**Window-cleaning robot for upright glass**

**Who needs it**
- Facade contractors who now clean single tall panes from a rope or a lift. They want the worker on the ground.
- We build to order for one customer at a time, about 5 a year.

**What it does**
- Climbs a flat pane by suction, moving up, down and sideways.
- Washes a path at least 220 mm wide at 25 mm/s or more.
- Collects its used water, so that none runs over the glass below.
- Works on one pane at a time and stops at the frame, which stands at least 15 mm proud of the glass.

**Limits**
- Size without hoses and strap: 720 mm high, 500 mm wide, 270 mm out from the glass.
- Mass: 6 kg without hoses. One person sets it on the pane.
- Carries 1 kg of wash water and hanging hose.

**Safety**
- On dry glass (friction 0.5) the suction holds at least 1.5 times what weight and payload ask, against sliding and against peeling.
- If the power fails, it stays where it is.
- A roof reel holds a fall-arrest strap whose absorber opens at 500 N. The strap's anchor on the robot must take 700 N.

**Supply from our ground cabinet**
- 24 V, 53 W.
- Air at 5 bar, 50 l/min of free air, in a 6 mm hose.
- Water at 0.2 l/min, 2 bar at most, in a 6 mm hose.
- Used water returns by gravity in an 8 mm hose.

**Environment**
- Outdoors in dry weather, with its own wash water splashing on it.

**Cost**
- Parts and shop work below 6,000 euros each, with no money for tooling.

The designer's answer:

**What the glass has to hold**

The robot may weigh 6 kg and carries 1 kg, so about 69 N hangs on the glass. Sliding is one load case. The other is peeling, because the weight sits well out from the pane and tips the top away.

The obvious layout is a wheeled cart under one large skirted cup. Its wheels run in the wet, where I count on a friction of only 0.25, so 1.5 times the load needs 414 N of suction. A skirt 250 mm across then works at 0.084 bar. A gap of 0.05 mm round it leaks 39 mm² x 118 m/s, or about 280 l/min. A larger skirt leaks the same, since its pressure falls as its rim grows. The cabinet gives 50 l/min, so the cups must stand still while they hold, and the robot must step.

A stepping frame with one slide would have to turn before going sideways, and a water tray does not survive being turned. I cross two slides at a carriage instead. Each has a suction foot at both ends. While one slide's cups hold, the other moves, and the robot stays upright.

**Two slides that cross**

Air cylinders could drive the slides: a 16 mm bore gives 100 N at 5 bar. But they creep at 25 mm/s, and they sink when a hose comes off. A Tr12 x 3 screw at 36 % efficiency locks itself and needs no brake.

The part of the robot that climbs on the mast comes to about 45 N, plus 10 N of payload. A 0.08 N m gear motor directly on the screw would push with 60 N, which leaves only 5 N for drag. A 2:1 toothed belt gives 0.08 x 2 x 0.95 = 0.152 N m, and so 115 N. The screw turns at 600 rpm, which is 30 mm/s. Both slides use the same motor, pulleys, nut, bearings and bushes, which serves the price.

The strokes follow from the size limits. The mast's rods are 398 mm free. Sleeves with their bush flanges take 124 and two buffers 24, which leaves 250 mm. The horizontal rods are 310 free, less 90 for the carriage and 40 for bumpers: 180 mm.

The rods are 8 mm stainless, in acetal bushes that tolerate water. The two front rods lie only 18 mm apart, which is a poor lever against the mast's pitching. A third rod 81 mm behind them takes that moment off the screw, and its 108 mm sleeve keeps the frame from cocking. An upright rod is loaded hard in a sideways stall at the 150 N limit: 75 N x 398 / 4 over 49.5 mm³ gives 151 MPa, with up to 2.6 mm of bend. The 304 rods yield at about 205, so they spring back.

**Feet and vacuum**

Each foot sits on a twin-rod cylinder of 16 mm bore and 20 mm stroke, whose two rods keep the cups from turning. At 2.5 bar it pushes 100 N and pulls 75 N. A lifted cup clears the glass by 20 mm.

The side feet are the critical ones: four 60 mm cups in rows 100 mm apart. At 0.7 bar, over an effective 45 mm, each pulls 111 N. Rows 70 mm apart would leave more room, but with the mast run to one side they would hold only 1.3 times the peeling load. The side plates reach far for it: a cup's full 135 N, 33 mm past the nearest screw, puts about 125 MPa into the 3 mm sheet, which yields at 160 or more. The mast's cups pass the side cups by 5 mm. A slide may let go only when every vacuum switch of the other shows that 0.7 bar. The mast has six 55 mm cups in rows far apart, so peeling hardly loads them.

An ejector for each of the ten cups would take 130 l/min. Three circuits take 39. The mast's six cups share one, with a 0.5 mm restrictor in each so that one open cup does not empty the rest. The side cups hang crosswise on two, an upper cup with the far lower one, so that a failed circuit still leaves one cup in each row. While only the side cups hold, the drivers limit the slides to 55 N.

**A head that washes only downward**

The roller is 40 mm in diameter and 250 long. The head of its drive screw ends 162 mm from the middle, and the side cups begin at 166, so a wider roller would need a wider robot. Twelve jets wet it, a rubber blade follows above, and a tray with a rubber lip catches the water. This order works only on the way down, so a small cylinder lifts the head whenever the frame moves any other way.

Two springs press with 20 N each, 20 mm below the head's pivot, which is about 10 N at the roller 79 mm below it. At a friction of 1 that needs 0.2 N m. The 0.24 N m motor gives 0.28 through 16 and 20 teeth. The lifting cylinder pulls 42 N, where the compressed springs ask about 12.

**Blocks, sheets and bought parts**

Five robots a year pay for no mould or casting. The blocks that join rods, bearings and feet are milled from phenolic laminate, about half the weight of aluminium. Their bearing seats and rod seats are cut from the same side where alignment matters. The carriage is milled aluminium. Plates, hood and tray are laser-cut and bent, which asks for constant thickness and open bends. Rods and bars are sawn and tapped. Cylinders, valves, ejectors, cups, motors and screws come from catalogues.

Valves, ejectors and board must ride along, because only two supply hoses, a drain and one cable reach the ground. They sit on a bulkhead under the horizontal slide. Hoses and leads go to the mast in two loops: the upper has 475 mm for a span of 380, the lower 390 for 315. The bundle from the ground is tied to the strap.

Assembly starts at the carriage: sleeves, bushes, nuts and screws, then rods, then the blocks that close both frames. The third rod's screws are tightened last, with the carriage run to each end, so that the sleeve sets the rod in line. Head, bulkhead and tested feet follow. For service the hood's front comes off with eight screws, the roller lifts out after two shoulder screws, and each motor slides in its slots to free its belt.

**Where it stands against the brief**

- Washed path: met, 250 mm against 220.
- Speed: met by calculation while it washes, 30 mm/s against 25, at 110 N. With the mast's return stroke the average is less than half of that. I ask the buyer if that will do; otherwise the drives must get faster.
- Up, down and sideways: met, in steps of 250 and 180 mm.
- Size: met, 646 x 452 x 238 mm at every slide position, inside 720 x 500 x 270. The lower hose loop bows out further.
- Mass: missed. I estimate 6.75 kg. No single part gives back 0.75 kg cheaply, so I ask the buyer whether one person may set that on the pane. If not, the saving has to be worked out over many parts, and the model has none of it. The robot is not released until this and the strap anchor below are settled.
- Sliding: met. Four side cups resist 4 x 111 x 0.5 = 222 N against 76 N with payload, a factor of 2.9 against 1.5.
- Peeling: met. The upper row holds 2 x 111 N x 100 mm = 22.2 N m. The weight, about 120 mm out, takes 7.9. If the whole payload is hose hanging 250 mm out, it takes 2.5 more, and the factor is 2.1. With the mast run to one side, that side takes up to 6 N m against the 11.1 its upper cup holds, a factor of 1.85, also above 1.5.
- Power failure: met only while the air lasts. Screws lock, foot valves keep their position, the ejectors keep sucking and the head lifts. For a blackout that stops the compressor too, our cabinet gets a 10 litre bottle of air at 200 bar, filled before each job. It isn't in the model yet. Its regulator is set just under 5 bar, so that it cuts in by itself, and a non-return valve closes toward the compressor. At 39 l/min the bottle lasts about 45 minutes, in which the robot must be fetched off the pane. After that only the strap holds it, which the buyer has yet to accept.
- Strap anchor, 700 N: not met yet, and to be tested. The laminate under each rod screw sees about 4 MPa in shear, but the climb screw's bearing takes some 480 N endwise. Catalogues allow a 626 about 240 N, so it needs a thrust bearing beside it.
- Frame sensing: to be tested on real frames. The whiskers end 9.5 mm off the glass, and light beams reach it about 25 mm outside the side cups. On frames over 35 mm deep the whiskers' housings, 8 mm further out, touch first, so the whiskers must move out.
- Electrical supply: 2.2 A, 53 W with every drive at its rating, the whole supply; to be measured. Running one slide at a time would save 0.7 A.
- Air: 39 l/min for the ejectors and under 2 for the cylinders, of 50. What the blow-off draws has to be worked out before release.
- Water supply: met at 0.2 l/min, up to some 18 m on 2 bar.
- Collecting the water: to be tested. The drain should take over twice the supply, its 8 mm hose falls all the way, and the tray allows 4° of roll.
- Splashing: to be tested. The motors are sealed to IP65, the limit switches and light sensors to IP67, and the board has only the hood over it and must be lacquered.
- Cost: not costed; part prices and shop hours must be added up. Shared drives, catalogue parts and tool-free processes serve it.

The weak spots stay open. With one side circuit dead, the remaining upper cup pulls 135 N. The weight alone asks 79, and with the whole payload hanging 250 mm out it asks 104. That is a factor of only 1.3, just enough to set the mast's feet down again. If the buyer wants 1.5 even then, the rows must lie 116 mm apart. There is no vacuum tank, so lost air soon means the strap, and a tank has to be sized. The mast's cups tread in the washed lane, and in the next lane one side foot does too. At a wet friction of 0.25 the mast's cups resist 140 N, less than its own 21 N and a 150 N stall, so the drivers' limit must drop to 110 N. A border of about 190 mm at the top, 220 mm at the bottom and at least 100 mm at each side is left for a hand squeegee. It must sit on a telescopic pole to keep the worker on the ground, and the buyer has to say whether his panes are low enough for one.

design.py (build123d, millimetres) builds the pieces and their assembly, and ends with product, the parts list, where each made piece names the folder of its shop programs. Its other words: bodies: what moves as one, the first standing still; joins: how the copies of a body hold; joints: a tree, each at 0 in the pose drawn; stops: copies that meet at the end of a range; couples: gears, screws, belts and cables; followers: pushed along until they touch; springs: their two ends; cables: drawn only; order: each copy with the way it comes from, and how far; show: about six seconds of the product at work; stands: false if it is held, hung or bolted down; mounted: what a wall, door or bench holds; yearly: how many are made in a year; spec: the ratings, loads, sizes and flows of such a product; drives: what moves each axis; tools: tool points with their payload; unit: two parts of one bought reducer or screw. Part 1 of 4:

FILE: design.py
"""Window-cleaning robot: two screw slides cross at a carriage and step over the glass on four air-lifted suction feet."""

import math
from collections import namedtuple

from build123d import *


# The glass is y = 0. Heights count from the traverse axis.
AXIS_Z = 433  # traverse axis over the lowest point
CARRIAGE_X = -8  # where the carriage stands
TRAVERSE = 90  # travel to each side of the middle
CLIMB_DOWN, CLIMB_UP = 50, 200  # travel of the mast from where it stands
STROKE = 20  # lift of each foot

# Rods, bushes, screws and bearings of both slides
ROD_D, ROD_PLAY, ROD_SEAT, ROD_WEB, ROD_TAP, ROD_TIP = 8, 0.04, 7, 3.5, 11, 0.4
ROD_SINK_D = 8.5  # counterbore for the rod screws
BUSH_D, BUSH_L, BUSH_FLANGE_D, BUSH_FLANGE, BUSH_TIGHT = 10, 10, 15, 1, 0.08  # flanged plain bush 8 x 10 x 10, sold oversize for an H7 seat
BUSH_PLAY = 0.05  # its bore, once pressed in, is so much over 8
SCREW_D, SCREW_ROOT, LEAD = 12, 8.5, 3  # Tr12 x 3 to ISO 2904
JOURNAL_D, JOURNAL_L, JOURNAL_PLAY, PULLEY_SEAT_D, PULLEY_SEAT, FLAT = 6, 5, 0.01, 8, 18, 0.5  # screw ends, a sliding fit in their bearings
TAIL_D, CLIMB_TAIL, TRAVERSE_TAIL, JAM_NUT = 8, 19, 25, 4  # M8 ends: two nuts pass over the journal, take up the end float and are jammed
SPACER_D, SPACER_BORE, SPACER_L = 10, 8.2, 10  # slides over the thread and bears on the bearing's inner ring alone
BEARING_D, BEARING_SEAT, BEARING_W, BEARING_RING, BEARING_GROOVE = 19, 18.94, 6, 10.2, 0.5  # 626-2RS, pressed into laminate
RELIEF_D, RELIEF = 14, 1  # keeps the seat's floor off the inner ring
END_RELIEF = 7  # with its jam nuts run back, the traverse screw slides so far, and its belt comes off past the other end
NUT_D, NUT_BODY, NUT_FLANGE, NUT_LONG, NUT_WIDE, NUT_HOLES = 18, 15, 5, 34, 20, 13  # flanged bronze nut
LEAD_IN, SLIP, GLUE_PLAY = 0.5, 0.1, 0.04  # chamfer of seats and shaft ends; play of what is only located, and of what retaining compound holds

# Belt drives. A profile: its pitch, the belt's back over the pitch line and its land under it, the depth of a tooth and the width of its groove
Profile = namedtuple("Profile", "pitch back land tooth groove")
GT2, HTD = Profile(2, 0.38, 0.26, 0.7, 1.2), Profile(3, 0.8, 0.38, 1.15, 1.7)
# A drive: the teeth of belt, driven pulley and motor pulley; how far the motor slides in to let the belt on, and out to tighten it
Drive = namedtuple("Drive", "profile belt big small slack tight")
CLIMB_DRIVE, TRAVERSE_DRIVE, ROLLER_DRIVE = Drive(GT2, 88, 40, 20, 5, 1.5), Drive(GT2, 140, 40, 20, 7, 2), Drive(HTD, 46, 20, 16, 1.5, 1.5)
BELT_W, PULLEY_L, PULLEY_HUB, PULLEY_FACE, PULLEY_GAP = 6, 16, 7, 7, 1
BELT_LINE = PULLEY_HUB + 1 + PULLEY_FACE / 2  # from the hub's end to the middle of the belt
# Planetary gear motors: diameter, length, boss and its height, bolt circle and depth of its M3 holes, shaft, its length, its flat, and the angle of the lead
Motor = namedtuple("Motor", "d length boss boss_h pcd tap shaft shaft_l flat flat_l clock")
SLIDE, BRUSH = Motor(36, 66, 22, 2.5, 28, 7, 8, 20, 1, 15, 0), Motor(28, 65, 16, 2, 22, 5, 6, 22, 0.5, 12, -45)
SHAFT_HUB, MOTOR_LEAD = 7, 16  # from a slide motor's face to its pulley, and from a motor's rear end to its lead

# Horizontal slide
CROSS_Y, CROSS_GAP, FEED_Y = -129, 18, -75  # the two bright rods; the screw behind them
GUIDE_Y, TONGUE_W, TONGUE_ROOT = -48, 18, 5.5  # a third rod keeps the mast's pitching moment off the screw
GUIDE_FLOAT = 0.4  # play of the third rod in its seats: it finds its place from the carriage before its screws are tightened
BLOCK_X, BLOCK_T, BLOCK_H, BLOCK_FRONT, BLOCK_REAR = 155, 25, 50, -165, -60
BLOCK_POCKET, BLOCK_POCKET_Y, BLOCK_POCKET_Z, BLOCK_POCKET_DEEP = (32, 14), -103, 13, 19  # lightening
HANGER_Y, EAR_Y, BLOCK_TAP = (-158, -146), -155, 11  # screws of the bulkhead and the cheeks
BUMPER_D, BUMPER_L = 15, 20
PLATE_T, PLATE_TOP, PLATE_WAIST, PLATE_BOTTOM, PLATE_SCREW_Z, PLATE_SCREW_GAP = 3, 52, 17, 15, 20, 12
CLIP_X, CLIP_Z, CLIP_SCREW, CLIP_R = (-78, -6, 55, 136), 47, 11, 4.2
LIMIT_X, LIMIT_Z, LIMIT_TAB = 108.5, 13, 11
SENSOR_D, SENSOR_PITCH, SENSOR_L, SENSOR_GAP = 5, 0.5, 24, 0.7  # inductive limit switch M5 x 0.5
BEAM_D, BEAM_PITCH, BEAM_L, BEAM_NOSE, BEAM_Z, BEAM_ANGLE = 8, 1, 30, 5, -101, 35  # light sensor M8 x 1 on each cheek: it looks out along the glass, 25 past the side cups
BEAM_BEND, BEAM_TAB, BEAM_TAB_W, BEAM_AT = 126.5, 21, 18, 12  # its tab

# Carriage
MAST_Y, UPRIGHT_X, RAIL_BACK = -108, 36, 20  # the climb screw, the rods beside it and the rail behind it
CARRIAGE_W, CARRIAGE_H, CARRIAGE_FRONT, CARRIAGE_BAR, CARRIAGE_STEM, CARRIAGE_REAR = 90, 34, -12, 11, 40, 45
RAIL_WAY, SCREW_WAY = 9.5, 13  # free ways through the carriage
MIDDLE_W, MIDDLE_H, MIDDLE_T, MIDDLE_LIP = 50, 38, 18, 1.5
MIDDLE_SCREW_X, MIDDLE_SINK, MIDDLE_TAP, COVER_CAP = 14, 4.5, 13, 2  # two screws from the front, under flush caps
LUG_W, LUG_H, LUG_END, LUG_ROOT, CROSS_SLEEVE_L = 20, 22, 10, 7.5, 108  # the grey sleeve on the third rod keeps the frame from cocking
LUG_TIGHT, LUG_PASS = 0.04, 0.2  # the sleeve's seat is so much over the lug's reamed bore, and the end that passes through it so much under
SLEEVE_D, SLEEVE_SEAT, SLEEVE_BORE, SLEEVE_TOP, SLEEVE_BOTTOM = 16, 14, 9, 26, -96

# Upright slide, the mast
MAST_Z, MAST_SPAN, HEAD_T = -110, 398, 18  # its middle, the free length of its rods, and its two blocks
HEAD_W, HEAD_WAIST, HEAD_PAD, HEAD_FRONT, HEAD_REAR, HEAD_LOBE = 92, 20, 32, -28, 36, 23
MOTOR_POCKET, MOTOR_SINK, MOTOR_FLOOR, PULLEY_WAY = 36.5, 5, 8, 17  # pocket of the climb motor, what its screws clamp, and the way of its pulley
WEEP_D, WEEP_AT = 3, 18  # drains that pocket
RAIL_FLOAT = 1  # the rail is screwed at the bottom and only plugs in at the top
RING_D, RING_BORE, RING_L = 13, 7.7, 12  # buffers on the rods
HOLDER_W, HOLDER_H, HOLDER_TAIL, HOLDER_NOSE, HOLDER_DROP = 13, 10, 11, 43, 16
STALK_W, STALK_T, STALK_BEND, STALK_BACK, STALK_H, FEELER_H, FEELER_PITCH = 16, 5, 7.5, 46, 85, 76, 9
FEELER_W, FEELER_L, WHISKER_L, UNIT_TAP = 16, 24, 26, 8
FEELER_SOCKET_D, FEELER_SOCKET_PITCH, FEELER_SOCKET_L, FEELER_PLUG_L = 8, 1, 6, 26  # M8 sensor plug to IEC 61076-2-104: a feeler is changed without opening the loom
EYE_W, EYE_T, EYE_WIRE, EYE_R, EYE_RISE = 13, 2, 5, 13.5, 13
TIE_D, TIE_R, TIE_TURNS = 2, 7.5, 4  # cord that binds the hoses
STRAP_W, STRAP_T, STRAP_LOOP, STRAP_KNOT, STRAP_TAIL = 20, 2, 62, (-31, 101), (-43, 281)

# Feet
CYLINDER_W, CYLINDER_T, CYLINDER_L, CYLINDER_Y = 54, 21, 80, -145  # twin-rod cylinder 16 x 20
CYLINDER_BORE, CYLINDER_RODS, CYLINDER_NOSE, YOKE_T, YOKE_HOLES = 16, 24, 7, 8, 34
CYLINDER_FIX, CYLINDER_PORTS = (-129, -79), (9, 52)
REED_D, REED_L, REED_RIB, REED_AT, REED_IN, REED_LEAD = 4, 22, 2.6, (-22, 9), 3, 3.3  # reed switch in a C-slot: it tells that the foot is lifted
FOOT_T, FOOT_LOBE, FOOT_WIDE, FOOT_OUT, FOOT_IN = 3, 13, 51, 13, -37
SIDE_CUP_Z, SIDE_CUP_OUT, SIDE_HEEL = 50, 5.5, 3
FOOT_CUP_D, SIDE_CUP_D, CUP_H = 55, 60, 12
CUP_RIBS, CUP_RIB, CUP_RIB_FROM, CUP_RIM = 12, 3, 9, 8  # the vacuum pulls each cup down on its ribs, so that it stands stiff
CARRIER_D, CARRIER_NECK, CARRIER_H, CARRIER_RIM, CUP_SKIN = 42, 18, 8, 2, 2
O_RING_BORE, O_RING_CORD, O_RING_GROOVE, O_RING_DEEP = 8, 1.5, 2.1, 1.15  # O-ring 8 x 1.5 in a face groove of the carrier's neck: it seals on the stem
CUP_WAY, RESTRICTOR = 3, 0.5  # bore of the cups' hollow screws; only those of the mast have a restrictor in it
STEM_TURN = 65  # of the mast's outer stems, so that their hoses pass inside the roller's arms
STEM_AF, STEM_L, STEM_PORT, STEM_STUD, STEM_TAP, STEM_WAY, STEM_TIP = 14, 15, 5, 7.5, 8, 11, 0.7
BARB_L, THROTTLE_H, THROTTLE_REACH = 11, 9, 19
# Push-in elbows: thread and its length, hexagon and its height, body, height and reach of the socket, hose, and clear bore
Elbow = namedtuple("Elbow", "thread thread_l across hex_h d high reach hose way")
M5_ELBOW, DRAIN_ELBOW = Elbow(5, 3.5, 8, 4, 9.8, 12, 20, 6, 2.5), Elbow(9.73, 6, 13, 5, 15, 15, 23.5, 8, 5.6)  # M5 and G1/8
LOOM_D, LOOM_BAND, LOOM_WALL, LOOM_TAB, LOOM_SCREW = 15, 9, 1.5, 1, 14  # clip of the bottom foot's hoses and leads

# Hood
HOOD_Y, HOOD_BOTTOM, SHEET, SKIN = -192, -158, 1.5, 1
HOOD_X = BLOCK_X + BLOCK_T
SHELF, WING, TAB_X, TAB_DEEP = 54, 20, (-148, -82), 34  # the bulkhead's top, side and bottom flanges
CROWN, CROWN_R, CROWN_SLOPE, KICK_Z, KICK, LIP, KNEE_Z, BRIM = 43, 83, 30, -100, 12, 11.5, -143, 20
COVER_SCREW_X, COVER_SCREW_Z, BRIM_SCREW_X, BRIM_SCREW_Y, LIP_RIVET = (-170, -57, 57, 170), -150, (-150, -50, 50, 150), 12, 5.5
CAP_FLANGE, CAP_FLANGE_Z, CAP_RIVET_X, CAP_RIVET_Z = 19, (-125, -50), 169, (-112, -62)
CHEEK = [(3, -28), (56, -45), (126, -61), (124, -113), (93, -122), (51, -155), (3, -155)]
EARS, EAR_HOLE = {1: [(28, -36), (28, 9), (45, 9), (45, -41.5)], -1: [(20, 22), (44, 22), (44, -41)]}, 5.5  # brace the hood on the end blocks
CHEEK_RIVET_Y, CHEEK_RIVET_Z, CHEEK_HOLE_Y, CHEEK_HOLE_Z = 12, (-132, -50), 33, {1: -79, -1: -54}
GROMMET_D, RIVET_HOLE, CLINCH_HOLE, BRACKET_HOLE = 20, 3.1, 4.2, 5.4
SHELF_HOLE, TAB_HOLES, TAB_HOLE_Y, WEB_HOLE_X = (-72, 34), (-130, -100), 19, 112  # cable ways

# Inside the hood
BOARD_W, BOARD_H, BOARD_T, BOARD_Z, BOARD_HOLES, STANDOFF = 144, 88, 1.6, -88, (108, 76), 8
PLUGS = {"supply": (-1, -34.5), "traverse": (-1, -2), "climb": (-1, 26), "valves": (1, 0), "roller": (1, 26)}  # J1 to J5, side entry: edge and height
SENSORS = {  # J6 to J20, upright, one for each sensor: the left and the right column, from the top
    -1: ("top limit", "top edge", "top lifted", "bottom lifted", "bottom limit", "bottom edge"),
    1: ("right limit", "left limit", "right lifted", "left lifted", "left edge", "right edge", "side vacuum 1", "side vacuum 2", "mast vacuum"),
}
SENSOR_PLUG_X, SENSOR_PLUG_STEP, SENSOR_PLUG_H = 53.5, 7.2, 10
SOCKET_AT, SOCKET_HOLE = (-150, -118), 16.2  # GX16-4
MANIFOLD_AT, MANIFOLD, MANIFOLD_FIX, VALVE_PITCH = (23.5, -76), (93, 20, 44), ((-38.5, -12), (38.5, 12)), 10.5
SLICES = ("head", "regulator", "mast feet", "mast vacuum", "mast blow-off", "side vacuum", "side blow-off", "side feet")  # of the valve island, from the left
VALVE_T, VALVE_FIX, VALVE_SINK, VALVE_TAP = 16, (-8, -28), 4, 5  # two M2 screws hold each valve on the base
EJECTOR_X, EJECTOR_Z, EJECTOR, EJECTOR_FIX, EJECTOR_PORTS, COLLAR, VACUUM_SWITCH = (-30, 98), -132, (52, 18, 24), 18, 6, 4, (20, 12, 11)
TWIN_DEEP, TWIN_OUTLETS, GAUGE_X, TWIN_GAUGE_X = 24, (6.5, 17.5), -10, 12  # the side cups' ejector has two circuits, one over the other, each with two outlets and a gauge port
DRIVE_Y, BRACKET_T, BRACKET_W, BRACKET_FOOT, BRACKET_FIX = -145, 3, 38, 27, (18, 10)

# Cleaning head
# Its places (u, v) count from the roller's axis: u toward the glass, v up. Arms, bar and tray end at u = 9, and so pass over what the feelers miss.
ROLLER_Y, ROLLER_Z, ROLLER_D, CORE_D, CORE_WALL, CORE_L = -19.5, -38, 40, 25, 1.5, 250  # the springs press the sleeve in by 0.5
HUB_D, HUB_PLUG, HUB_PLAY, HUB_FLANGE, HUB_NECK_D, HUB_TAP, HUB_FLOAT = 28, 14, 0.2, 6, 8, 12, 0.4  # the sleeve is bonded on the core, between the hubs' flanges
TOMMY_D, TOMMY_DEEP = 3, 7  # a pin in this hole holds the hub while its stub is undone
STUB_D, STUBS, STUB_THREAD = 6, (25, 10), 9.5  # shoulder screws to ISO 7379, right and left: with these out, the roller lifts out for a new sleeve
ARM_X, ARM_T, ARM_NOSE, ARM_FOOT, ARM_HEEL, ARM_BACK, ARM_SHOULDER, ARM_LOBE = 134, 6, 9, 32, -13, -30, 24, 18
ARM_TAP, ARM_BEARING_D, ARM_BEARING_SEAT, ARM_BEARING_W, ARM_LEAD_IN = 8, 13, 12.99, 5, 0.3  # F686-2RS
BELT_DROP = 42  # degrees by which the motor lies under the roller
ARM_RECESS_W, ARM_RECESS, ARM_PULLEY_GAP = 28.5, 2, 0.5  # the motor's screw heads lie sunk, so that the belt runs close to the arm, 11 from the motor's face
ROLLER_PULLEY_HUB, ROLLER_PULLEY_FLANGE = 15, 18  # only the motor's pulley has flanges: the belt slides onto the roller's from the side
PIVOT_Z, PIVOT_BUSH_D, PIVOT_BUSH_L, PIVOT_FLANGE_D, PIVOT_FLOAT, HINGE_SCREW_Z = 41, 8, 6, 12, 0.2, (31, 43)  # the head hangs on two more shoulder screws, in flanged bushes 6 x 8 x 6
SPRING_Z, SPRING_D, SPRING_WIRE, SPRING_COILS, SPRING_FREE, TANG = 21, 10, 1, 7, 40, 5
RAM_Z, RAM_W, RAM_L, RAM_BORE, RAM_ROD, RAM_NOSE, RAM_FIX, RAM_PORTS = -42, 25, 32, 12, 6, 3.5, 15.5, (7.5, 27)  # compact cylinder 12 x 15, which pulls the head off the glass
RAM_STROKE, RAM_OUT, RAM_PISTON = 15, 13, 6  # the head meets the glass at 13; over the last 2 the pin leaves the hook, and the head floats
PIN_D, PIN_L, PIN_HEAD, PIN_THREAD, PIN_PLAY, PIN_SLOT, SLOT_DROP = 4, 10, 7, 7, 1, 5, 1.6  # shoulder screw 4 x 10 in the rod's end, and its slot, whose ends it never meets
HOOK_H, HOOK_END, HOOK_SCREW_U, HOOK_SCREW_GAP = 16, 6, -25, 8
BAR_W, BAR_T, BAR_UP, BAR_SCREW = 15, 6, 30, 4
BLADE_T, BLADE_EDGE, BLADE_TIP, STRIP_T, BLADE_SCREWS, BLADE_PITCH = 2.5, 1.2, 21.5, 3, 5, 60  # the glass bends its edge back by 2
LIP_ANGLE, SEAL_T, SEAL_GRIP, SEAL_TIP = 40, 1, 6, 20.5  # blade and tray seal both trail upward at this angle
PIPE_D, PIPE_WALL, PIPE_AT, PIPE_L, JETS, JET_PITCH, JET_D = 8, 2, (-21, 16), 282, 12, 21, 0.5
TRAY_BACK, TRAY_WALL, TRAY_LEAN, TRAY_FRONT, TRAY_LIP = -12.5, 4, 20, 7, -23
TRAY_TONGUE, TRAY_TONGUE_W, TRAY_SCREW, TRAY_SEAL = 8, 15, (-7, 1), 0.5
DAM_T, DAM_BACK, DAM_TOP = 2, 0, -10  # a rubber dam closes each end of the seal's lip, from the arm to the glass
WELL_AT, WELL, WELL_BORE, WELL_DEEP, WELL_SIDE, WELL_PORT, WELL_TAP = (-123.5, -3), (15, 16, 21), 9, 16, 9, 13, 8  # sump under the tray's floor; its port lies in its left side
DRAIN_FALL = 6  # degrees by which the drain elbow's socket points down

PITCH = {2: 0.4, 3: 0.5, 4: 0.7, 5: 0.8, 6: 1, 8: 1.25, DRAIN_ELBOW.thread: 0.907}
CLEAR = {2: 2.4, 3: 3.4, 4: 4.5, 5: 5.5, 6: 6.6, 8: 8.4}
SINK = {2: 4.4, 3: 6, 4: 8}
UP, DOWN = (Align.CENTER, Align.CENTER, Align.MIN), (Align.CENTER, Align.CENTER, Align.MAX)
X, Y, Z = Vector(1, 0, 0), Vector(0, 1, 0), Vector(0, 0, 1)
SIDES = (1, -1)


def pitch_radius(profile, teeth):
    return teeth * profile.pitch / (2 * math.pi)


def centres(drive):
    """Distance between the two pulleys under a taut belt."""
    free = (drive.belt - (drive.big + drive.small) / 2) * drive.profile.pitch
    return (free + math.sqrt(free**2 - 8 * pitch_radius(drive.profile, drive.big - drive.small) ** 2)) / 4


CLIMB_CENTRES, ROLLER_CENTRES = centres(CLIMB_DRIVE), centres(ROLLER_DRIVE)
DRIVE_Z = -math.sqrt(centres(TRAVERSE_DRIVE) ** 2 - (DRIVE_Y - FEED_Y) ** 2)
DRIVE_X = -BLOCK_X + PULLEY_GAP + PULLEY_L + SHAFT_HUB  # face of the traverse motor
WEB_Y = HOOD_Y + SHEET  # rear face of the bulkhead
PLATE_BACK, CLIP_Y = BLOCK_REAR + PLATE_T, BLOCK_REAR - CLIP_R
YOKE_OUT = CYLINDER_L + CYLINDER_NOSE + YOKE_T
FOOT_CUPS = [(-FOOT_WIDE, FOOT_OUT), (0, FOOT_IN), (FOOT_WIDE, FOOT_OUT)]
SIDE_CUPS = [(-SIDE_CUP_Z, SIDE_CUP_OUT), (SIDE_CUP_Z, SIDE_CUP_OUT)]
HEAD_RODS = [(UPRIGHT_X, 0), (-UPRIGHT_X, 0), (0, RAIL_BACK)]
BOSS_FLOOR = MOTOR_SINK + SLIDE.boss_h + 0.5
HEAD_FIX = [(0, y - MAST_Y) for y in CYLINDER_FIX]
STATIONS = {name: (k - (len(SLICES) - 1) / 2) * VALVE_PITCH for k, name in enumerate(SLICES)}
VALVES = [name for name in SLICES if name != "regulator"]
FOOT_VALVES = [name for name in VALVES if "feet" in name]
VALVE_SEATS = {name: (STATIONS[name], MANIFOLD[1], MANIFOLD[2] / 2 - 4) for name in VALVES}
VALVE_HOLES = [Vector(seat) + Z * z for seat in VALVE_SEATS.values() for z in VALVE_FIX]
SENSOR_PLUGS = {name: (side, ((len(names) - 1) / 2 - k) * SENSOR_PLUG_STEP) for side, names in SENSORS.items() for k, name in enumerate(names)}
END_RODS = [(0, CROSS_GAP / 2), (0, -CROSS_GAP / 2), (GUIDE_Y - CROSS_Y, 0)]
PLATE_SCREW_X = [BLOCK_T / 2 + s * PLATE_SCREW_GAP / 2 for s in SIDES]  # from an end block's inner face
BLADE_HOLES = [(k - (BLADE_SCREWS - 1) / 2) * BLADE_PITCH for k in range(BLADE_SCREWS)]
JET_X = [(k - (JETS - 1) / 2) * JET_PITCH for k in range(JETS)]
JET_WAY = -Vector(0, *PIPE_AT).normalized()
HUB_NECK = ARM_X - 1 - HUB_FLOAT - CORE_L / 2  # from the core's end to just short of the bearing
BRUSH_AT = Location((0, 0, 0), BELT_DROP + 180) * Pos(ROLLER_CENTRES, 0, 0)  # the roller motor on its arm; x runs along the belt, away from the roller
HINGE_X = ARM_X + ARM_T + PIVOT_FLOAT + BUSH_FLANGE  # inner face of a hinge plate
SPRING_L = ROLLER_Y - ARM_NOSE - PLATE_BACK  # as fitted
RAM_X, RAM_TIP = -BLOCK_X - BLOCK_T / 2, BLOCK_REAR + RAM_NOSE + RAM_OUT
RAM_HOLES = [(s * RAM_FIX / 2, s * RAM_FIX / 2) for s in SIDES]
HOOK_Z = RAM_Z - SLOT_DROP  # middle of the slot, in which the pin sinks as the head swings back
HOOK_SCREWS = [(HOOK_SCREW_U, HOOK_Z - ROLLER_Z + s * HOOK_SCREW_GAP / 2) for s in SIDES]

# Middle line of the hood's shell and apron, from the bulkhead's front face and the traverse axis
LIP_WAY = Vector(-math.sin(math.radians(KICK)), -math.cos(math.radians(KICK)))
LIP_IN = Vector(-LIP_WAY.Y, LIP_WAY.X)
SHOULDER = Vector(1, -BLOCK_H / 2 + SKIN / 2)
BROW = Vector(-CROWN, SHOULDER.Y - (CROWN + SHOULDER.X) * math.tan(math.radians(CROWN_SLOPE)))
CREASE = Vector(-CROWN, KICK_Z)
CHIN = CREASE + LIP_IN * SKIN + LIP_WAY * (LIP + SKIN)
KNEE = Vector(-SKIN / 2, KNEE_Z)
LIP_SEAT = CREASE - LIP_IN * SKIN / 2 + LIP_WAY * LIP_RIVET


def on(origin, z_dir=Z, x_dir=None):
    """A place: its origin, the way its z points and, where it matters, its x."""
    return Location(Plane(origin=origin, z_dir=z_dir, x_dir=x_dir))


def bolt_circle(motor):
    return [(x * motor.pcd / 2, y * motor.pcd / 2) for x, y in ((1, 0), (-1, 0), (0, 1), (0, -1))]


def bore(d, depth, lead_in=0):
    """A hole down from each present location, with its lead-in."""
    Cylinder(d / 2, depth, align=DOWN, mode=Mode.SUBTRACT)
    if lead_in:
        Cone(d / 2, d / 2 + lead_in, lead_in, align=DOWN, mode=Mode.SUBTRACT)


def slot_outline(drive, width):
    """A slot in which a motor slides. Under the taut belt it stands at the origin; -x slackens the belt."""
    with BuildSketch() as shape:
        with Locations(((drive.tight - drive.slack) / 2, 0)):
            SlotCenterToCenter(drive.slack + drive.tight, width)
    return shape.sketch


def slot(drive, width, depth, lead_in=0):
    """Such a slot, down from each present location."""
    with BuildPart() as cutter:
        extrude(slot_outline(drive, width), -depth)
        if lead_in:
            extrude(Pos(0, 0, -lead_in) * slot_outline(drive, width), lead_in, taper=-45)
    add(cutter.part, mode=Mode.SUBTRACT)


def pilot_depth(size, depth):
    return depth + 2.5 * PITCH[size]


def tapped(size, depth):
    """A blind tapped hole and the pilot hole under it."""
    bore(size, depth)
    bore(size - PITCH[size], pilot_depth(size, depth))


def outline(*corners):
    """A face through corners (u, v) or (u, v, radius)."""
    with BuildSketch() as shape:
        Polygon(*[c[:2] for c in corners], align=None)
        for u, v, radius in (c for c in corners if len(c) > 2):
            fillet(shape.vertices().sort_by_distance((u, v, 0))[0], radius)
    return shape.sketch


def fold(t, *corners):
    """The section of a bent sheet along its middle line: two ends (u, v), and (u, v, inner radius) at each bend."""
    points = [Vector(c[:2]) for c in corners]
    ways = [(b - a).normalized() for a, b in zip(points, points[1:])]
    sides = []
    for side in SIDES:
        line = []
        for corner, point, a, b in zip(corners, points, [ways[0], *ways], [*ways, ways[-1]]):
            spot = point + Z.cross(a + b) * (side * t / 2 / (1 + a.dot(b)))
            line.append((spot.X, spot.Y, *[r + t * (side * a.cross(b).Z < 0) for r in corner[2:]]))
        sides.append(line)
    return outline(*sides[1], *sides[0][::-1])


# ---- Horizontal slide


def make_end_block():
    """Origin on the inner face between the rods; z points outward, x toward the glass."""
    front, rear = BLOCK_FRONT - CROSS_Y, BLOCK_REAR - CROSS_Y
    half = [(front, BLOCK_H / 2, 1.5), (rear, BLOCK_H / 2, 1.5), (rear, TONGUE_W / 2, TONGUE_ROOT), (GUIDE_Y - CROSS_Y + TONGUE_W / 2, TONGUE_W / 2, 6)]
    with BuildPart() as block:
        extrude(outline(*[(x, -y, r) for x, y, r in half], *half[::-1]), BLOCK_T, dir=Z)
        for spot, d in zip(END_RODS, (ROD_D, ROD_D, ROD_D + GUIDE_FLOAT)):
            with Locations(on(spot, -Z)):
                bore(d, ROD_SEAT, LEAD_IN)
                bore(CLEAR[4], BLOCK_T)
        with Locations(on((FEED_Y - CROSS_Y, 0), -Z)):
            bore(BEARING_SEAT, BEARING_W, LEAD_IN)
            bore(RELIEF_D, BEARING_W + END_RELIEF)
        with Locations(on((MAST_Y - CROSS_Y, 0), -Z)):  # bumper
            tapped(4, BLOCK_TAP)
        with Locations(*[(*p, BLOCK_T) for p in END_RODS]):
            bore(ROD_SINK_D, BLOCK_T - ROD_SEAT - ROD_WEB)
        with Locations(*[(y - CROSS_Y, 0, BLOCK_T) for y in (*CYLINDER_FIX, EAR_Y)]):
            tapped(4, BLOCK_TAP)
        with BuildSketch(Plane.XY.offset(BLOCK_T)):
            with Locations(*[(BLOCK_POCKET_Y - CROSS_Y, s * BLOCK_POCKET_Z) for s in SIDES]):
                RectangleRounded(*BLOCK_POCKET, 5.5)
        extrude(amount=-BLOCK_POCKET_DEEP, mode=Mode.SUBTRACT)
        with Locations(*[on((rear, s * PLATE_SCREW_Z, z), X) for s in SIDES for z in PLATE_SCREW_X]):  # long plate above, the head's cylinder below
            tapped(4, BLOCK_TAP)
        with Locations(*[on((y - CROSS_Y, s * BLOCK_H / 2, BLOCK_T / 2), Y * s) for y in HANGER_Y for s in SIDES]):  # bulkhead, on either edge
            tapped(4, BLOCK_TAP)
    return block.part


def make_rod(span):
    """A rod between two blocks that stand span apart, tapped at both ends; origin at its middle."""
    length = span + 2 * ROD_SEAT
    with BuildPart() as rod:
        Cylinder((ROD_D - ROD_PLAY) / 2, length)
        chamfer(rod.edges().filter_by(GeomType.CIRCLE), ROD_TIP)
        with Locations(*[on(Z * s * length / 2, Z * s) for s in SIDES]):
            tapped(4, ROD_TAP)
    return rod.part


def make_cross_rod():
    return make_rod(2 * BLOCK_X)


def make_long_plate():
    """Lies flat with y up; z = 0 is its face toward the glass."""
    left, right, low = LIMIT_X - LIMIT_TAB / 2, LIMIT_X + LIMIT_TAB / 2, LIMIT_Z - LIMIT_TAB / 2
    half = [(left, PLATE_WAIST, 3), (left, low, 4), (right, low, 4), (right, PLATE_BOTTOM, 3), (HOOD_X, PLATE_BOTTOM, 2), (HOOD_X, PLATE_TOP, 10)]
    with BuildPart() as plate:
        extrude(outline(*half, *[(-x, y, r) for x, y, r in half[::-1]]), PLATE_T, dir=Z)
        with Locations((0, 0, PLATE_T)):
            with Locations(*[(s * (BLOCK_X + x), PLATE_SCREW_Z) for s in SIDES for x in PLATE_SCREW_X]):
                bore(CLEAR[4], PLATE_T)
            with Locations(*[(s * (HINGE_X + ARM_T / 2), z) for s in SIDES for z in HINGE_SCREW_Z]):
                bore(CLEAR[3], PLATE_T)
            with Locations(*[(s * (ARM_X + ARM_T / 2), SPRING_Z) for s in SIDES]):  # tapped M4: a screw's head centres each spring
                bore(4, PLATE_T)
            with Locations(*[(s * LIMIT_X, LIMIT_Z) for s in SIDES]):  # tapped M5 x 0.5
                bore(SENSOR_D, PLATE_T)
            with Locations(*[(x, CLIP_Z - CLIP_SCREW) for x in CLIP_X]):  # tapped M3
                bore(3, PLATE_T)
    return plate.part


# ---- Carriage


def carriage_plan():
    half = [(CARRIAGE_W / 2, CARRIAGE_FRONT, 3), (CARRIAGE_W / 2, CARRIAGE_BAR, 3), (CARRIAGE_STEM / 2, CARRIAGE_BAR, 8), (CARRIAGE_STEM / 2, CARRIAGE_REAR, 1.5)]
    half += [(LUG_W / 2, CARRIAGE_REAR, LUG_ROOT), (LUG_W / 2, GUIDE_Y - MAST_Y + LUG_END, 1.5)]
    return outline(*half, *[(-x, y, r) for x, y, r in half[::-1]])


def make_carriage():
    """Origin where the climb screw crosses the height of the traverse axis."""
    feed, guide, top = FEED_Y - MAST_Y, GUIDE_Y - MAST_Y, CARRIAGE_H / 2
    with BuildPart() as carriage:
        extrude(carriage_plan(), top, both=True)
        with Locations(*[(0, CARRIAGE_REAR, s * top) for s in SIDES]):  # the lug passes under the long plate
            Box(CARRIAGE_W, CARRIAGE_REAR, CARRIAGE_H - LUG_H, align=(Align.CENTER, Align.MIN, Align.CENTER), mode=Mode.SUBTRACT)
        with Locations(on((LUG_W / 2, guide, 0), X)):
            bore(SLEEVE_SEAT, LUG_W, LEAD_IN)
        with Locations(on(-Z * top, -Z)):
            bore(NUT_D + SLIP, CARRIAGE_H, LEAD_IN)
        with Locations(*[on((s * UPRIGHT_X, 0, -top), -Z) for s in SIDES]):
            bore(SLEEVE_SEAT, CARRIAGE_H, LEAD_IN)
        with Locations(on((0, RAIL_BACK, -top), -Z)):
            bore(RAIL_WAY, CARRIAGE_H)
        with Locations(*[on((s * NUT_HOLES, 0, -top), -Z) for s in SIDES], *[on((CARRIAGE_STEM / 2, feed, s * NUT_HOLES), X) for s in SIDES]):
            tapped(3, 8)
        with Locations(on((CARRIAGE_STEM / 2, feed, 0), X)):
            bore(NUT_D + SLIP, NUT_BODY + 0.5, LEAD_IN)
            bore(SCREW_WAY, CARRIAGE_STEM)
        with Locations(*[on((s * MIDDLE_SCREW_X, CARRIAGE_FRONT, 0), -Y) for s in SIDES]):  # screws of the middle block
            tapped(4, MIDDLE_TAP)
    return carriage.part


def make_middle_block():
    """Origin between its two bores; two lips on its back take the carriage between them."""
    with BuildPart() as block:
        with BuildSketch(Plane.XZ.offset(MIDDLE_T / 2)):
            RectangleRounded(MIDDLE_W, MIDDLE_H, 1.5)
        extrude(amount=-MIDDLE_T - MIDDLE_LIP)
        with Locations((0, MIDDLE_T / 2 + MIDDLE_LIP, 0)):
            Box(MIDDLE_W, 2 * MIDDLE_LIP, CARRIAGE_H + SLIP, mode=Mode.SUBTRACT)
        with Locations(*[on((s * MIDDLE_W / 2, 0, t * CROSS_GAP / 2), X * s) for s in SIDES for t in SIDES]):
            bore(BUSH_D, MIDDLE_W, LEAD_IN)
        with Locations(*[on((s * MIDDLE_SCREW_X, -MIDDLE_T / 2, 0), -Y) for s in SIDES]):
            bore(SINK[4], MIDDLE_SINK)
            bore(CLEAR[4], MIDDLE_T)
    return block.part


def make_guide_sleeve():
    """Holds two bushes far apart; z = 0 is the height of the traverse axis."""
    with BuildPart() as sleeve:
        with Locations((0, 0, -CARRIAGE_H / 2)):
            Cylinder(SLEEVE_D / 2, -CARRIAGE_H / 2 - SLEEVE_BOTTOM, align=DOWN)
            Cylinder((SLEEVE_SEAT - GLUE_PLAY) / 2, SLEEVE_TOP + CARRIAGE_H / 2, align=UP)
        rims = sleeve.edges().filter_by(GeomType.CIRCLE).sort_by(Axis.Z)
        chamfer([rims[0], rims[-1]], LEAD_IN)
        with Locations(on(Z * SLEEVE_TOP), on(Z * SLEEVE_BOTTOM, -Z)):
            bore(SLEEVE_BORE, SLEEVE_TOP - SLEEVE_BOTTOM)
            bore(BUSH_D, BUSH_L, LEAD_IN)
    return sleeve.part


def make_cross_sleeve():
    """Holds the third rod's two bushes far apart; origin at its middle. It is pressed into the carriage's lug up to its shoulder."""
    with BuildPart() as sleeve:
        Cylinder((SLEEVE_SEAT - LUG_PASS) / 2, CROSS_SLEEVE_L)
        with Locations((0, 0, LUG_W / 2)):
            Cylinder(SLEEVE_D / 2, (CROSS_SLEEVE_L - LUG_W) / 2, align=UP)
            Cylinder((SLEEVE_SEAT + LUG_TIGHT) / 2, LUG_W - LEAD_IN, align=DOWN)
        with Locations((0, 0, LEAD_IN - LUG_W / 2)):
            Cone((SLEEVE_SEAT - LUG_PASS) / 2, (SLEEVE_SEAT + LUG_TIGHT) / 2, LEAD_IN, align=DOWN)
        rims = sleeve.edges().filter_by(GeomType.CIRCLE).sort_by(Axis.Z)
        chamfer([rims[0], rims[-1]], LEAD_IN)
        with Locations(*[on(Z * s * CROSS_SLEEVE_L / 2, Z * s) for s in SIDES]):
            bore(SLEEVE_BORE, CROSS_SLEEVE_L)
            bore(BUSH_D, BUSH_L, LEAD_IN)
    return sleeve.part


# ---- Mast


def make_mast_block(motor):
    """Origin on the inner face at the screw; z points outward, y toward the glass."""
    half = [(HEAD_PAD / 2, HEAD_FRONT, 6), (HEAD_W / 2, -HEAD_WAIST / 2, 8), (HEAD_W / 2, HEAD_WAIST / 2, 8), (HEAD_PAD / 2, HEAD_REAR, 6)]
    lobe = [(HEAD_PAD / 2, HEAD_FRONT, 6), (CLIMB_CENTRES + HEAD_LOBE, 1 - HEAD_LOBE, 20), (CLIMB_CENTRES + HEAD_LOBE, HEAD_LOBE - 1, 20), (HEAD_PAD / 2, HEAD_REAR, 6)]
    with BuildPart() as block:
        extrude(outline(*(lobe if motor else half), *[(-x, y, r) for x, y, r in half[::-1]]), HEAD_T, dir=Z)
        for spot, d in zip(HEAD_RODS, (ROD_D, ROD_D, ROD_D + SLIP)):
            with Locations(on(spot, -Z)):
                bore(d, ROD_SEAT, LEAD_IN)
        with Locations(on((0, 0), -Z)):
            bore(BEARING_SEAT, BEARING_W, LEAD_IN)
            bore(RELIEF_D, BEARING_W + RELIEF)
        with Locations(*[(*p, HEAD_T) for p in (HEAD_RODS[:2] if motor else HEAD_RODS)]):
            bore(ROD_SINK_D, HEAD_T - ROD_SEAT - ROD_WEB)
            bore(CLEAR[4], HEAD_T)
        with Locations(*[(*p, HEAD_T) for p in HEAD_FIX]):  # tapped M4
            bore(4, HEAD_T)
        if motor:
            with Locations((CLIMB_CENTRES, 0, HEAD_T)):
                slot(CLIMB_DRIVE, MOTOR_POCKET, MOTOR_SINK, LEAD_IN)
                slot(CLIMB_DRIVE, SLIDE.boss + SLIP, BOSS_FLOOR)
                slot(CLIMB_DRIVE, PULLEY_WAY, HEAD_T)
            with Locations((CLIMB_CENTRES + WEEP_AT, 0, HEAD_T)):
                bore(WEEP_D, HEAD_T)
            with Locations(*[on((CLIMB_CENTRES, s * SLIDE.pcd / 2), -Z, X) for s in SIDES]):
                slot(CLIMB_DRIVE, SINK[3], HEAD_T - MOTOR_SINK - MOTOR_FLOOR)
                slot(CLIMB_DRIVE, CLEAR[3], HEAD_T)
    return block.part


def make_top_block():
    return make_mast_block(motor=True)


def make_bottom_block():
    return make_mast_block(motor=False)


def make_upright_rod():
    return make_rod(MAST_SPAN)


def make_switch_rail():
    """Origin at its lower end."""
    with BuildPart() as rail:
        Cylinder(ROD_D / 2, MAST_SPAN + 2 * ROD_SEAT - RAIL_FLOAT, align=UP)
        with Locations(on((0, 0), -Z)):
            tapped(4, ROD_TAP)
    return rail.part


def make_switch_holder():
    """Clamps on the rail and holds a limit switch behind the right rod."""
    with BuildPart() as holder:
        with BuildSketch():
            with Locations(((HOLDER_NOSE - HOLDER_TAIL) / 2, 0)):
                RectangleRounded(HOLDER_NOSE + HOLDER_TAIL, HOLDER_W, 1.5)
            Circle((ROD_D + SLIP) / 2, mode=Mode.SUBTRACT)
        extrude(amount=HOLDER_H / 2, both=True)
        with Locations(on((-HOLDER_TAIL, 0, 0), -X)):  # tapped M4
            bore(4, HOLDER_TAIL)
        with Locations(on((UPRIGHT_X, HOLDER_W / 2, 0), Y)):  # tapped M5 x 0.5
            bore(SENSOR_D, HOLDER_W)
    return holder.part


def make_feeler_stalk():
    """Origin on the cylinder, over the climb screw."""
    with BuildPart() as stalk:
        extrude(Plane.YZ * fold(STALK_T, (HEAD_FRONT, STALK_T / 2), (STALK_BACK, STALK_T / 2, STALK_BEND), (STALK_BACK, STALK_H)), STALK_W / 2, both=True)
        with Locations(*[(*p, STALK_T) for p in HEAD_FIX]):
            bore(CLEAR[4], STALK_T)
        with Locations(*[on((0, STALK_BACK + STALK_T / 2, FEELER_H + s * FEELER_PITCH / 2), Y) for s in SIDES]):
            bore(CLEAR[3], STALK_T)
    return stalk.part


# ---- Feet


def make_cup_plate(corners, cups):
    """Origin on the cylinder's yoke; y points away from the robot's middle, z to the glass."""
    with BuildPart() as plate:
        extrude(corners, FOOT_T, dir=Z)
        with Locations(*[(*p, FOOT_T) for p in cups]):
            bore(CLEAR[6], FOOT_T)
        with Locations(*[(s * YOKE_HOLES / 2, 0, FOOT_T) for s in SIDES]):
            bore(CLEAR[4], FOOT_T)
    return plate.part


def make_foot_plate():
    return make_cup_plate(offset(outline(*FOOT_CUPS), FOOT_LOBE), FOOT_CUPS)


def make_side_plate():
    heel = [(s * CYLINDER_W / 3, SIDE_HEEL) for s in (-1, 1)]
    return make_cup_plate(offset(outline(SIDE_CUPS[0], *heel, SIDE_CUPS[1]), FOOT_LOBE), SIDE_CUPS)


def make_cup_stem():
    """Origin on the cup plate. The vacuum runs through it along x, and up to the cup's hollow screw."""
    with BuildPart() as stem:
        with BuildSketch():
            RegularPolygon(STEM_AF / 2, 6, major_radius=False, rotation=30)
        extrude(amount=STEM_L)
        Cylinder(3, STEM_STUD, align=DOWN)  # M6
        chamfer(stem.edges().sort_by(Axis.Z)[0], STEM_TIP)
        with Locations((0, 0, STEM_L)):
            bore(6, STEM_TAP)
            bore(5, STEM_WAY)
        with Locations(on((STEM_AF / 2, 0, STEM_PORT), X)):  # tapped M5
            bore(5, STEM_AF)
    return stem.part


# ---- Hood: origins on the bulkhead's front face, at the height of the traverse axis


def make_bulkhead():
    top, mid, bend = -BLOCK_H / 2, SHEET / 2, 2 * SHEET
    with BuildPart() as bulkhead:
        with BuildSketch(Plane.XZ):
            with Locations((0, (top + HOOD_BOTTOM) / 2)):
                Rectangle(2 * (HOOD_X - bend), top - HOOD_BOTTOM - 2 * bend)
        extrude(amount=-SHEET)
        shelf = fold(SHEET, (mid, top - 2 * bend), (mid, top - mid, SHEET), (SHELF, top - mid))
        extrude(Plane.YZ * shelf, HOOD_X - 2 * bend, both=True)
        tab = fold(SHEET, (mid, HOOD_BOTTOM + 2 * bend), (mid, HOOD_BOTTOM + mid, SHEET), (TAB_DEEP, HOOD_BOTTOM + mid))
        extrude(Plane.YZ.offset(TAB_X[0]) * tab, TAB_X[1] - TAB_X[0], dir=X)
        for s in SIDES:
            wing = fold(SHEET, (s * (HOOD_X - 2 * bend), mid), (s * (HOOD_X - mid), mid, SHEET), (s * (HOOD_X - mid), WING))
            extrude(Plane.XY.offset(HOOD_BOTTOM + bend) * wing, top - HOOD_BOTTOM - 3 * bend, dir=Z)
        web = {
            CLINCH_HOLE: [(x, COVER_SCREW_Z) for x in COVER_SCREW_X] + BOARD_FIX,
            RIVET_HOLE: [(s * CAP_RIVET_X, z) for s in SIDES for z in CAP_RIVET_Z],
            GROMMET_D: [(s * WEB_HOLE_X, BOARD_Z) for s in SIDES],
            SOCKET_HOLE: [SOCKET_AT],
            CLEAR[3]: AIR_FIX,
        }
        for d, spots in web.items():
            with Locations(*[on((x, 0, z), -Y) for x, z in spots]):
                bore(d, SHEET)
        with Locations(*[on((x, 0, z), -Y, -Z) for x, z in DRIVE_FIX]):  # the motor bracket slides up in these to let the belt on, and down to tighten it
            slot(TRAVERSE_DRIVE, CLEAR[4], SHEET)
        shelf_holes = {
            CLEAR[4]: [(s * (BLOCK_X + BLOCK_T / 2), y - HOOD_Y) for s in SIDES for y in HANGER_Y],
            CLINCH_HOLE: [(x, BRIM_SCREW_Y) for x in BRIM_SCREW_X],
            GROMMET_D: [SHELF_HOLE],
        }
        for d, spots in shelf_holes.items():
            with Locations(*[(*p, top) for p in spots]):
                bore(d, SHEET)
        with Locations(*[(x, TAB_HOLE_Y, HOOD_BOTTOM + SHEET) for x in TAB_HOLES]):
            bore(GROMMET_D, SHEET)
        with Locations(*[on((s * HOOD_X, CHEEK_RIVET_Y, z), X * s) for s in SIDES for z in CHEEK_RIVET_Z]):
            bore(RIVET_HOLE, SHEET)
    return bulkhead.part


BOARD_FIX = [(s * BOARD_HOLES[0] / 2, BOARD_Z + t * BOARD_HOLES[1] / 2) for s in SIDES for t in SIDES]
AIR_FIX = [(MANIFOLD_AT[0] + x, MANIFOLD_AT[1] + z) for x, z in MANIFOLD_FIX] + [(x + s * EJECTOR_FIX, EJECTOR_Z) for x in EJECTOR_X for s in SIDES]
DRIVE_FIX = [(DRIVE_X - BRACKET_FIX[0], DRIVE_Z + s * BRACKET_FIX[1]) for s in SIDES]
LIP_RIVETS = [on((x, LIP_SEAT.X, LIP_SEAT.Y), (0, -LIP_IN.X, -LIP_IN.Y)) for x in COVER_SCREW_X]
COVER_X = HOOD_X - 0.3


def make_hood_shell():
    tip = CREASE + LIP_WAY * LIP
    section = fold(SKIN, (BRIM, SHOULDER.Y), (SHOULDER.X, SHOULDER.Y, 2 * SKIN), (BROW.X, BROW.Y, CROWN_R), (CREASE.X, CREASE.Y, 2 * SKIN), (tip.X, tip.Y))
    with BuildPart() as shell:
        extrude(Plane.YZ * section, COVER_X, both=True)
        with Locations(*[(x, BRIM_SCREW_Y, SHOULDER.Y + SKIN / 2) for x in BRIM_SCREW_X]):
            bore(CLEAR[3], SKIN)
        with Locations(*LIP_RIVETS):
            bore(RIVET_HOLE, 2 * SKIN)
    return shell.part


def make_hood_apron():
    start = CHIN - LIP_WAY * LIP
    section = fold(SKIN, (start.X, start.Y), (CHIN.X, CHIN.Y, SKIN), (KNEE.X, KNEE.Y, SKIN), (KNEE.X, HOOD_BOTTOM))
    with BuildPart() as apron:
        extrude(Plane.YZ * section, COVER_X, both=True)
        with Locations(*LIP_RIVETS):
            bore(RIVET_HOLE, 3 * SKIN)
        with Locations(*[on((x, -SKIN, COVER_SCREW_Z), -Y) for x in COVER_SCREW_X]):
            bore(CLEAR[3], SKIN)
    return apron.part


def make_right_cap():
    """Closes the end of the hood's front bay, flush with shell and apron."""
    back, mid = -2 * SHEET, SHEET / 2
    brow, knee = SHOULDER + (BROW - SHOULDER) * ((back - SHOULDER.X) / (BROW.X - SHOULDER.X)), KNEE + (CHIN - KNEE) * ((back - KNEE.X) / (CHIN.X - KNEE.X))
    face = outline((back, brow.Y), (BROW.X, BROW.Y, CROWN_R - 4), (CREASE.X, CREASE.Y), (CHIN.X - SKIN, CHIN.Y, 2), (back, knee.Y))
    with BuildPart() as cap:
        extrude(Plane.YZ.offset(HOOD_X) * face, SHEET, dir=X)
        flange = fold(SHEET, (HOOD_X + mid, 2 * back), (HOOD_X + mid, -mid, SHEET), (HOOD_X - CAP_FLANGE, -mid))
        extrude(Plane.XY.offset(CAP_FLANGE_Z[0]) * flange, CAP_FLANGE_Z[1] - CAP_FLANGE_Z[0], dir=Z)
        with Locations(*[on((CAP_RIVET_X, 0, z), Y) for z in CAP_RIVET_Z]):
            bore(RIVET_HOLE, SHEET)
    return cap.part


def make_left_cap():
    return mirror(make_right_cap(), Plane.YZ)


def beam_seat(side):
    """Where the light sensor passes the outer face of a cheek's tab: x runs along the tab, z along the beam."""
    way = X.rotate(Axis.Y, side * BEAM_ANGLE)
    return on((BEAM_BEND, BEAM_Z, SHEET / 2), way.cross(Y) * side, way) * Pos(BEAM_AT, 0, SHEET / 2)

def make_cheek(side):
    """Lies flat: x runs toward the glass, y up. A tab at its rear edge is bent inward and carries a light sensor."""
    seat = beam_seat(side)
    root, tip = [(seat * Pos(reach - BEAM_AT, 0, -SHEET / 2)).position for reach in (0, BEAM_TAB)]
    first, *others = [(*p, r) for p, r in zip(CHEEK, (2, 30, 6, 6, 30, 30, 2))]
    with BuildPart() as cheek:
        extrude(outline(first, *[(*p, 3) for p in EARS[side]], *others), SHEET, dir=Z)
        tab = fold(SHEET, (root.X - BEAM_AT, root.Z), (root.X, root.Z, SHEET), (tip.X, tip.Z))
        extrude(Plane.XZ.offset(-BEAM_Z) * tab, BEAM_TAB_W / 2, both=True)
        with Locations(seat):
            bore(CLEAR[BEAM_D], SHEET)
        with Locations(*[(CHEEK_RIVET_Y, z, SHEET) for z in CHEEK_RIVET_Z]):
            bore(RIVET_HOLE, SHEET)
        with Locations((CHEEK_HOLE_Y, CHEEK_HOLE_Z[side], SHEET)):
            bore(GROMMET_D, SHEET)
        with Locations((EAR_Y - HOOD_Y, 0, SHEET)):
            bore(EAR_HOLE, SHEET)
    return cheek.part


def make_right_cheek():
    return make_cheek(1)


def make_left_cheek():
    return make_cheek(-1)


def make_motor_bracket():
    """Origin on the traverse motor's face"""
    web, mid = WEB_Y - DRIVE_Y, BRACKET_T / 2
    with BuildPart() as bracket:
        extrude(fold(BRACKET_T, (-mid, BRACKET_W / 2), (-mid, web + mid, BRACKET_T), (-BRACKET_FOOT, web + mid)), BRACKET_W / 2, both=True)
        with Locations(on((0, 0, 0), X, Y)):
            bore(SLIDE.boss + 0.3, BRACKET_T)
            with Locations(*bolt_circle(SLIDE)):
                bore(CLEAR[3], BRACKET_T)
        with Locations(*[on((x - DRIVE_X, web, z - DRIVE_Z), -Y) for x, z in DRIVE_FIX]):  # clinch nuts
            bore(BRACKET_HOLE, BRACKET_T)
    return bracket.part


def make_control_board():
    """The bare board"""
    with BuildPart() as board:
        with BuildSketch():
            RectangleRounded(BOARD_W, BOARD_H, 2)
            with GridLocations(*BOARD_HOLES, 2, 2):
                Circle(1.6, mode=Mode.SUBTRACT)
        extrude(amount=BOARD_T)
    return board.part


# ---- Cleaning head


def make_roller_arm():
    """Lies flat about the roller's axis: x runs toward the glass, y up. It hangs from its top; a tang on its back centres the spring."""
    pivot, spring, motor = PIVOT_Z - ROLLER_Z, SPRING_Z - ROLLER_Z, BRUSH_AT.position
    tail, high, low = motor.X - ARM_LOBE, motor.Y + ARM_LOBE, motor.Y - ARM_LOBE
    corners = [(ARM_NOSE, -ARM_FOOT, 1), (ARM_NOSE, pivot + ARM_NOSE, 8), (-ARM_NOSE, pivot + ARM_NOSE, 8)]
    corners += [(-ARM_NOSE, spring + TANG / 2, 0.5), (-ARM_NOSE - TANG, spring + TANG / 2, 1.5), (-ARM_NOSE - TANG, spring - TANG / 2, 1.5), (-ARM_NOSE, spring - TANG / 2, 0.5)]
    corners += [(-ARM_NOSE, ARM_SHOULDER, 4), (ARM_BACK, ARM_SHOULDER, 6), (ARM_BACK, high, 3), (tail, high, 15), (tail, low, 16), (ARM_HEEL, low, 11), (ARM_HEEL, -ARM_FOOT, 1)]
    with BuildPart() as arm:
        extrude(outline(*corners), ARM_T, dir=Z)
        with Locations(on(Z * ARM_T), on((0, 0), -Z)):
            bore(ARM_BEARING_SEAT, ARM_T, ARM_LEAD_IN)
        with Locations((0, 0, ARM_T)):
            with Locations(PIPE_AT):
                bore(PIPE_D + SLIP, ARM_T)
            with Locations(BRUSH_AT):
                slot(ROLLER_DRIVE, ARM_RECESS_W, ARM_RECESS)
                slot(ROLLER_DRIVE, BRUSH.boss + 0.3, ARM_T)
                with Locations(*bolt_circle(BRUSH)[2:]):
                    slot(ROLLER_DRIVE, CLEAR[3], ARM_T)
            with Locations(*[(s * BAR_SCREW, BAR_UP) for s in SIDES]):
                bore(CLEAR[3], ARM_T)
            with Locations((0, pivot)):  # tapped M5
                bore(5, ARM_T)
            with Locations(*HOOK_SCREWS):  # tapped M3
                bore(3, ARM_T)
        with Locations(*[on((u, -ARM_FOOT, ARM_T / 2), -Y) for u in TRAY_SCREW]):
            tapped(3, ARM_TAP)
        with Locations(on((ARM_BACK, PIPE_AT[1], ARM_T / 2), -X)):  # tapped M3
            bore(3, PIPE_AT[0] - ARM_BACK)
    return arm.part


def make_hinge_plate():
    """Lies flat about the head's pivot: x runs toward the glass, y up."""
    back, low = PLATE_BACK - ROLLER_Y, SPRING_Z + SPRING_D / 2 + 1 - PIVOT_Z
    with BuildPart() as plate:
        extrude(outline((back, low, 1), (back + 2 * ARM_TAP, low, 6), (ARM_NOSE, -ARM_NOSE, 8), (ARM_NOSE, ARM_NOSE, 8), (back, ARM_NOSE, 1)), ARM_T, dir=Z)
        with Locations(on(Z * ARM_T), on((0, 0), -Z)):
            bore(PIVOT_BUSH_D, ARM_T, ARM_LEAD_IN)
        with Locations(*[on((back, z - PIVOT_Z, ARM_T / 2), -X) for z in HINGE_SCREW_Z]):
            tapped(3, ARM_TAP)
    return plate.part


def make_head_spring():
    """1.7 N/mm: each presses with 20 N, 20 under the pivot."""
    with BuildPart() as spring:
        Cylinder(SPRING_D / 2, SPRING_L, align=UP)
        Cylinder(SPRING_D / 2 - SPRING_WIRE, SPRING_L, align=UP, mode=Mode.SUBTRACT)
    return spring.part


def make_ram_plate():
    """Hangs the head's cylinder under the left end block. Origin on the cylinder's nose; y up, z to the glass."""
    top = -PLATE_BOTTOM - RAM_Z
    with BuildPart() as plate:
        with BuildSketch():
            with Locations((0, (top - RAM_W / 2) / 2)):
                RectangleRounded(RAM_W, top + RAM_W / 2, 2)
            Circle(RAM_ROD / 2 + 1, mode=Mode.SUBTRACT)
            with Locations(*RAM_HOLES, *[(x - BLOCK_T / 2, -PLATE_SCREW_Z - RAM_Z) for x in PLATE_SCREW_X]):
                Circle(CLEAR[4] / 2, mode=Mode.SUBTRACT)
        extrude(amount=PLATE_T)
    return plate.part


def make_lift_hook():
    """Origin on the left arm's outer face, just under the roller's axis; the pin's head pulls on the face toward the glass."""
    reach, face, mid = RAM_X + ARM_X + ARM_T, RAM_TIP + PIN_L - ROLLER_Y, BRACKET_T / 2
    with BuildPart() as hook:
        extrude(fold(BRACKET_T, (-mid, ARM_BACK), (-mid, face - mid, BRACKET_T), (reach - HOOK_END, face - mid)), HOOK_H / 2, both=True)
        with BuildSketch(Plane.XZ.offset(-face)):
            with Locations((reach, 0)):
                SlotCenterToCenter(PIN_SLOT, PIN_D + PIN_PLAY, rotation=90)
        extrude(amount=BRACKET_T, mode=Mode.SUBTRACT)
        with Locations(*[on((0, HOOK_SCREW_U, s * HOOK_SCREW_GAP / 2), X) for s in SIDES]):
            bore(CLEAR[3], BRACKET_T)
    return hook.part


def make_roller_core():
    with BuildPart() as core:
        Cylinder(CORE_D / 2, CORE_L)
        Cylinder(CORE_D / 2 - CORE_WALL, CORE_L, mode=Mode.SUBTRACT)
    return core.part


def make_roller_hub():
    """Origin at the core's end; a shoulder screw seats on its neck."""
    with BuildPart() as hub:
        Cylinder(CORE_D / 2 - CORE_WALL - HUB_PLAY / 2, HUB_PLUG, align=DOWN)
        chamfer(hub.edges().sort_by(Axis.Z)[0], LEAD_IN)
        Cylinder(HUB_D / 2, HUB_FLANGE, align=UP)
        Cylinder(HUB_NECK_D / 2, HUB_NECK, align=UP)
        with Locations((0, 0, HUB_NECK)):
            tapped(5, HUB_TAP)
        with Locations(on((HUB_D / 2, 0, HUB_FLANGE / 2), X)):
            bore(TOMMY_D, TOMMY_DEEP)
    return hub.part


def make_blade_bar():
    with BuildPart() as bar:
        Box(2 * ARM_X, BAR_W, BAR_T)
        with Locations(*[(x, 0, BAR_T / 2) for x in BLADE_HOLES]):
            bore(CLEAR[3], BAR_T)
        with Locations(*[on((s * ARM_X, t * BAR_SCREW, 0), X * s) for s in SIDES for t in SIDES]):
            tapped(3, ARM_TAP)
    return bar.part


def make_blade_clamp():
    """Draws the blade's foot up against the bar; its top lies on z = 0."""
    with BuildPart() as strip:
        with BuildSketch():
            RectangleRounded(2 * (ARM_X - TRAY_SEAL), BAR_W, 1)
            with Locations(*[(x, 0) for x in BLADE_HOLES]):  # tapped M3
                Circle(1.5, mode=Mode.SUBTRACT)
        extrude(amount=-STRIP_T)
    return strip.part


def make_spray_pipe():
    with BuildPart() as pipe:
        with BuildSketch(Plane.YZ):
            Circle(PIPE_D / 2)
            Circle(PIPE_D / 2 - PIPE_WALL, mode=Mode.SUBTRACT)
        extrude(amount=PIPE_L / 2, both=True)
        with Locations(*[on(X * s * PIPE_L / 2, X * s) for s in SIDES]):
            tapped(5, 6)
        with Locations(*[on(X * x + JET_WAY * PIPE_D / 2, JET_WAY) for x in JET_X]):
            bore(JET_D, PIPE_D / 2)
    return pipe.part


def make_drip_tray():
    """Origin on the roller's axis; the two arms close its ends, with a bead of sealant."""
    floor = -ARM_FOOT - SKIN / 2
    top = TRAY_BACK - (TRAY_WALL - floor) * math.tan(math.radians(TRAY_LEAN))
    with BuildPart() as tray:
        extrude(Plane.YZ * fold(SKIN, (top, TRAY_WALL), (TRAY_BACK, floor, SKIN), (TRAY_FRONT, floor, SKIN), (TRAY_FRONT, TRAY_LIP)), ARM_X - TRAY_SEAL, both=True)
        with BuildSketch(Plane.XY.offset(-ARM_FOOT)):
            with Locations((0, WELL_AT[1])):
                RectangleRounded(2 * (ARM_X + TRAY_TONGUE), TRAY_TONGUE_W, 2)
        extrude(amount=-SKIN)
        with Locations(*[(s * (ARM_X + ARM_T / 2), u, -ARM_FOOT) for s in SIDES for u in TRAY_SCREW]):
            bore(CLEAR[3], SKIN)
        with Locations((*WELL_AT, -ARM_FOOT)):
            bore(WELL_BORE, SKIN)
    return tray.part


def make_drain_well():
    """Welded under the hole in the tray's floor, so that nothing stands above the floor; origin on its top, over its bore."""
    with BuildPart() as well:
        with Locations((-WELL_SIDE, 0, 0)):
            Box(*WELL, align=(Align.MIN, Align.CENTER, Align.MAX))
        bore(WELL_BORE, WELL_DEEP)
        with Locations((0, 0, -WELL_DEEP)):  # the drill's point
            Cone(0, WELL_BORE / 2, 0.3 * WELL_BORE, align=DOWN, mode=Mode.SUBTRACT)
        with Locations(on((-WELL_SIDE, 0, -WELL_PORT), -X)):  # G1/8 to ISO 228
            tapped(DRAIN_ELBOW.thread, WELL_TAP)
    return well.part


def make_end_dam():
    """Lies flat about the roller's axis: x runs toward the glass, y up. Its lower edge stands on the tray's seal."""
    root, top, glass = TRAY_FRONT + (SKIN + SEAL_T) / 2, TRAY_LIP + SEAL_T, -ROLLER_Y
    rise = (glass - root) * math.tan(math.radians(LIP_ANGLE))
    with BuildPart() as dam:
        extrude(outline((DAM_BACK, top, 1), (root, top), (glass, top + rise), (glass, DAM_TOP, 0.5), (DAM_BACK, DAM_TOP, 1)), DAM_T, dir=Z)
    return dam.part


# ---- Bought parts


def hexagon(across, height, z=0):
    corners = [Vector(across / math.sqrt(3), 0, z).rotate(Axis.Z, 60 * k) for k in range(6)]
    return Solid.extrude(Face(Wire.make_polygon(corners)), Z * height)
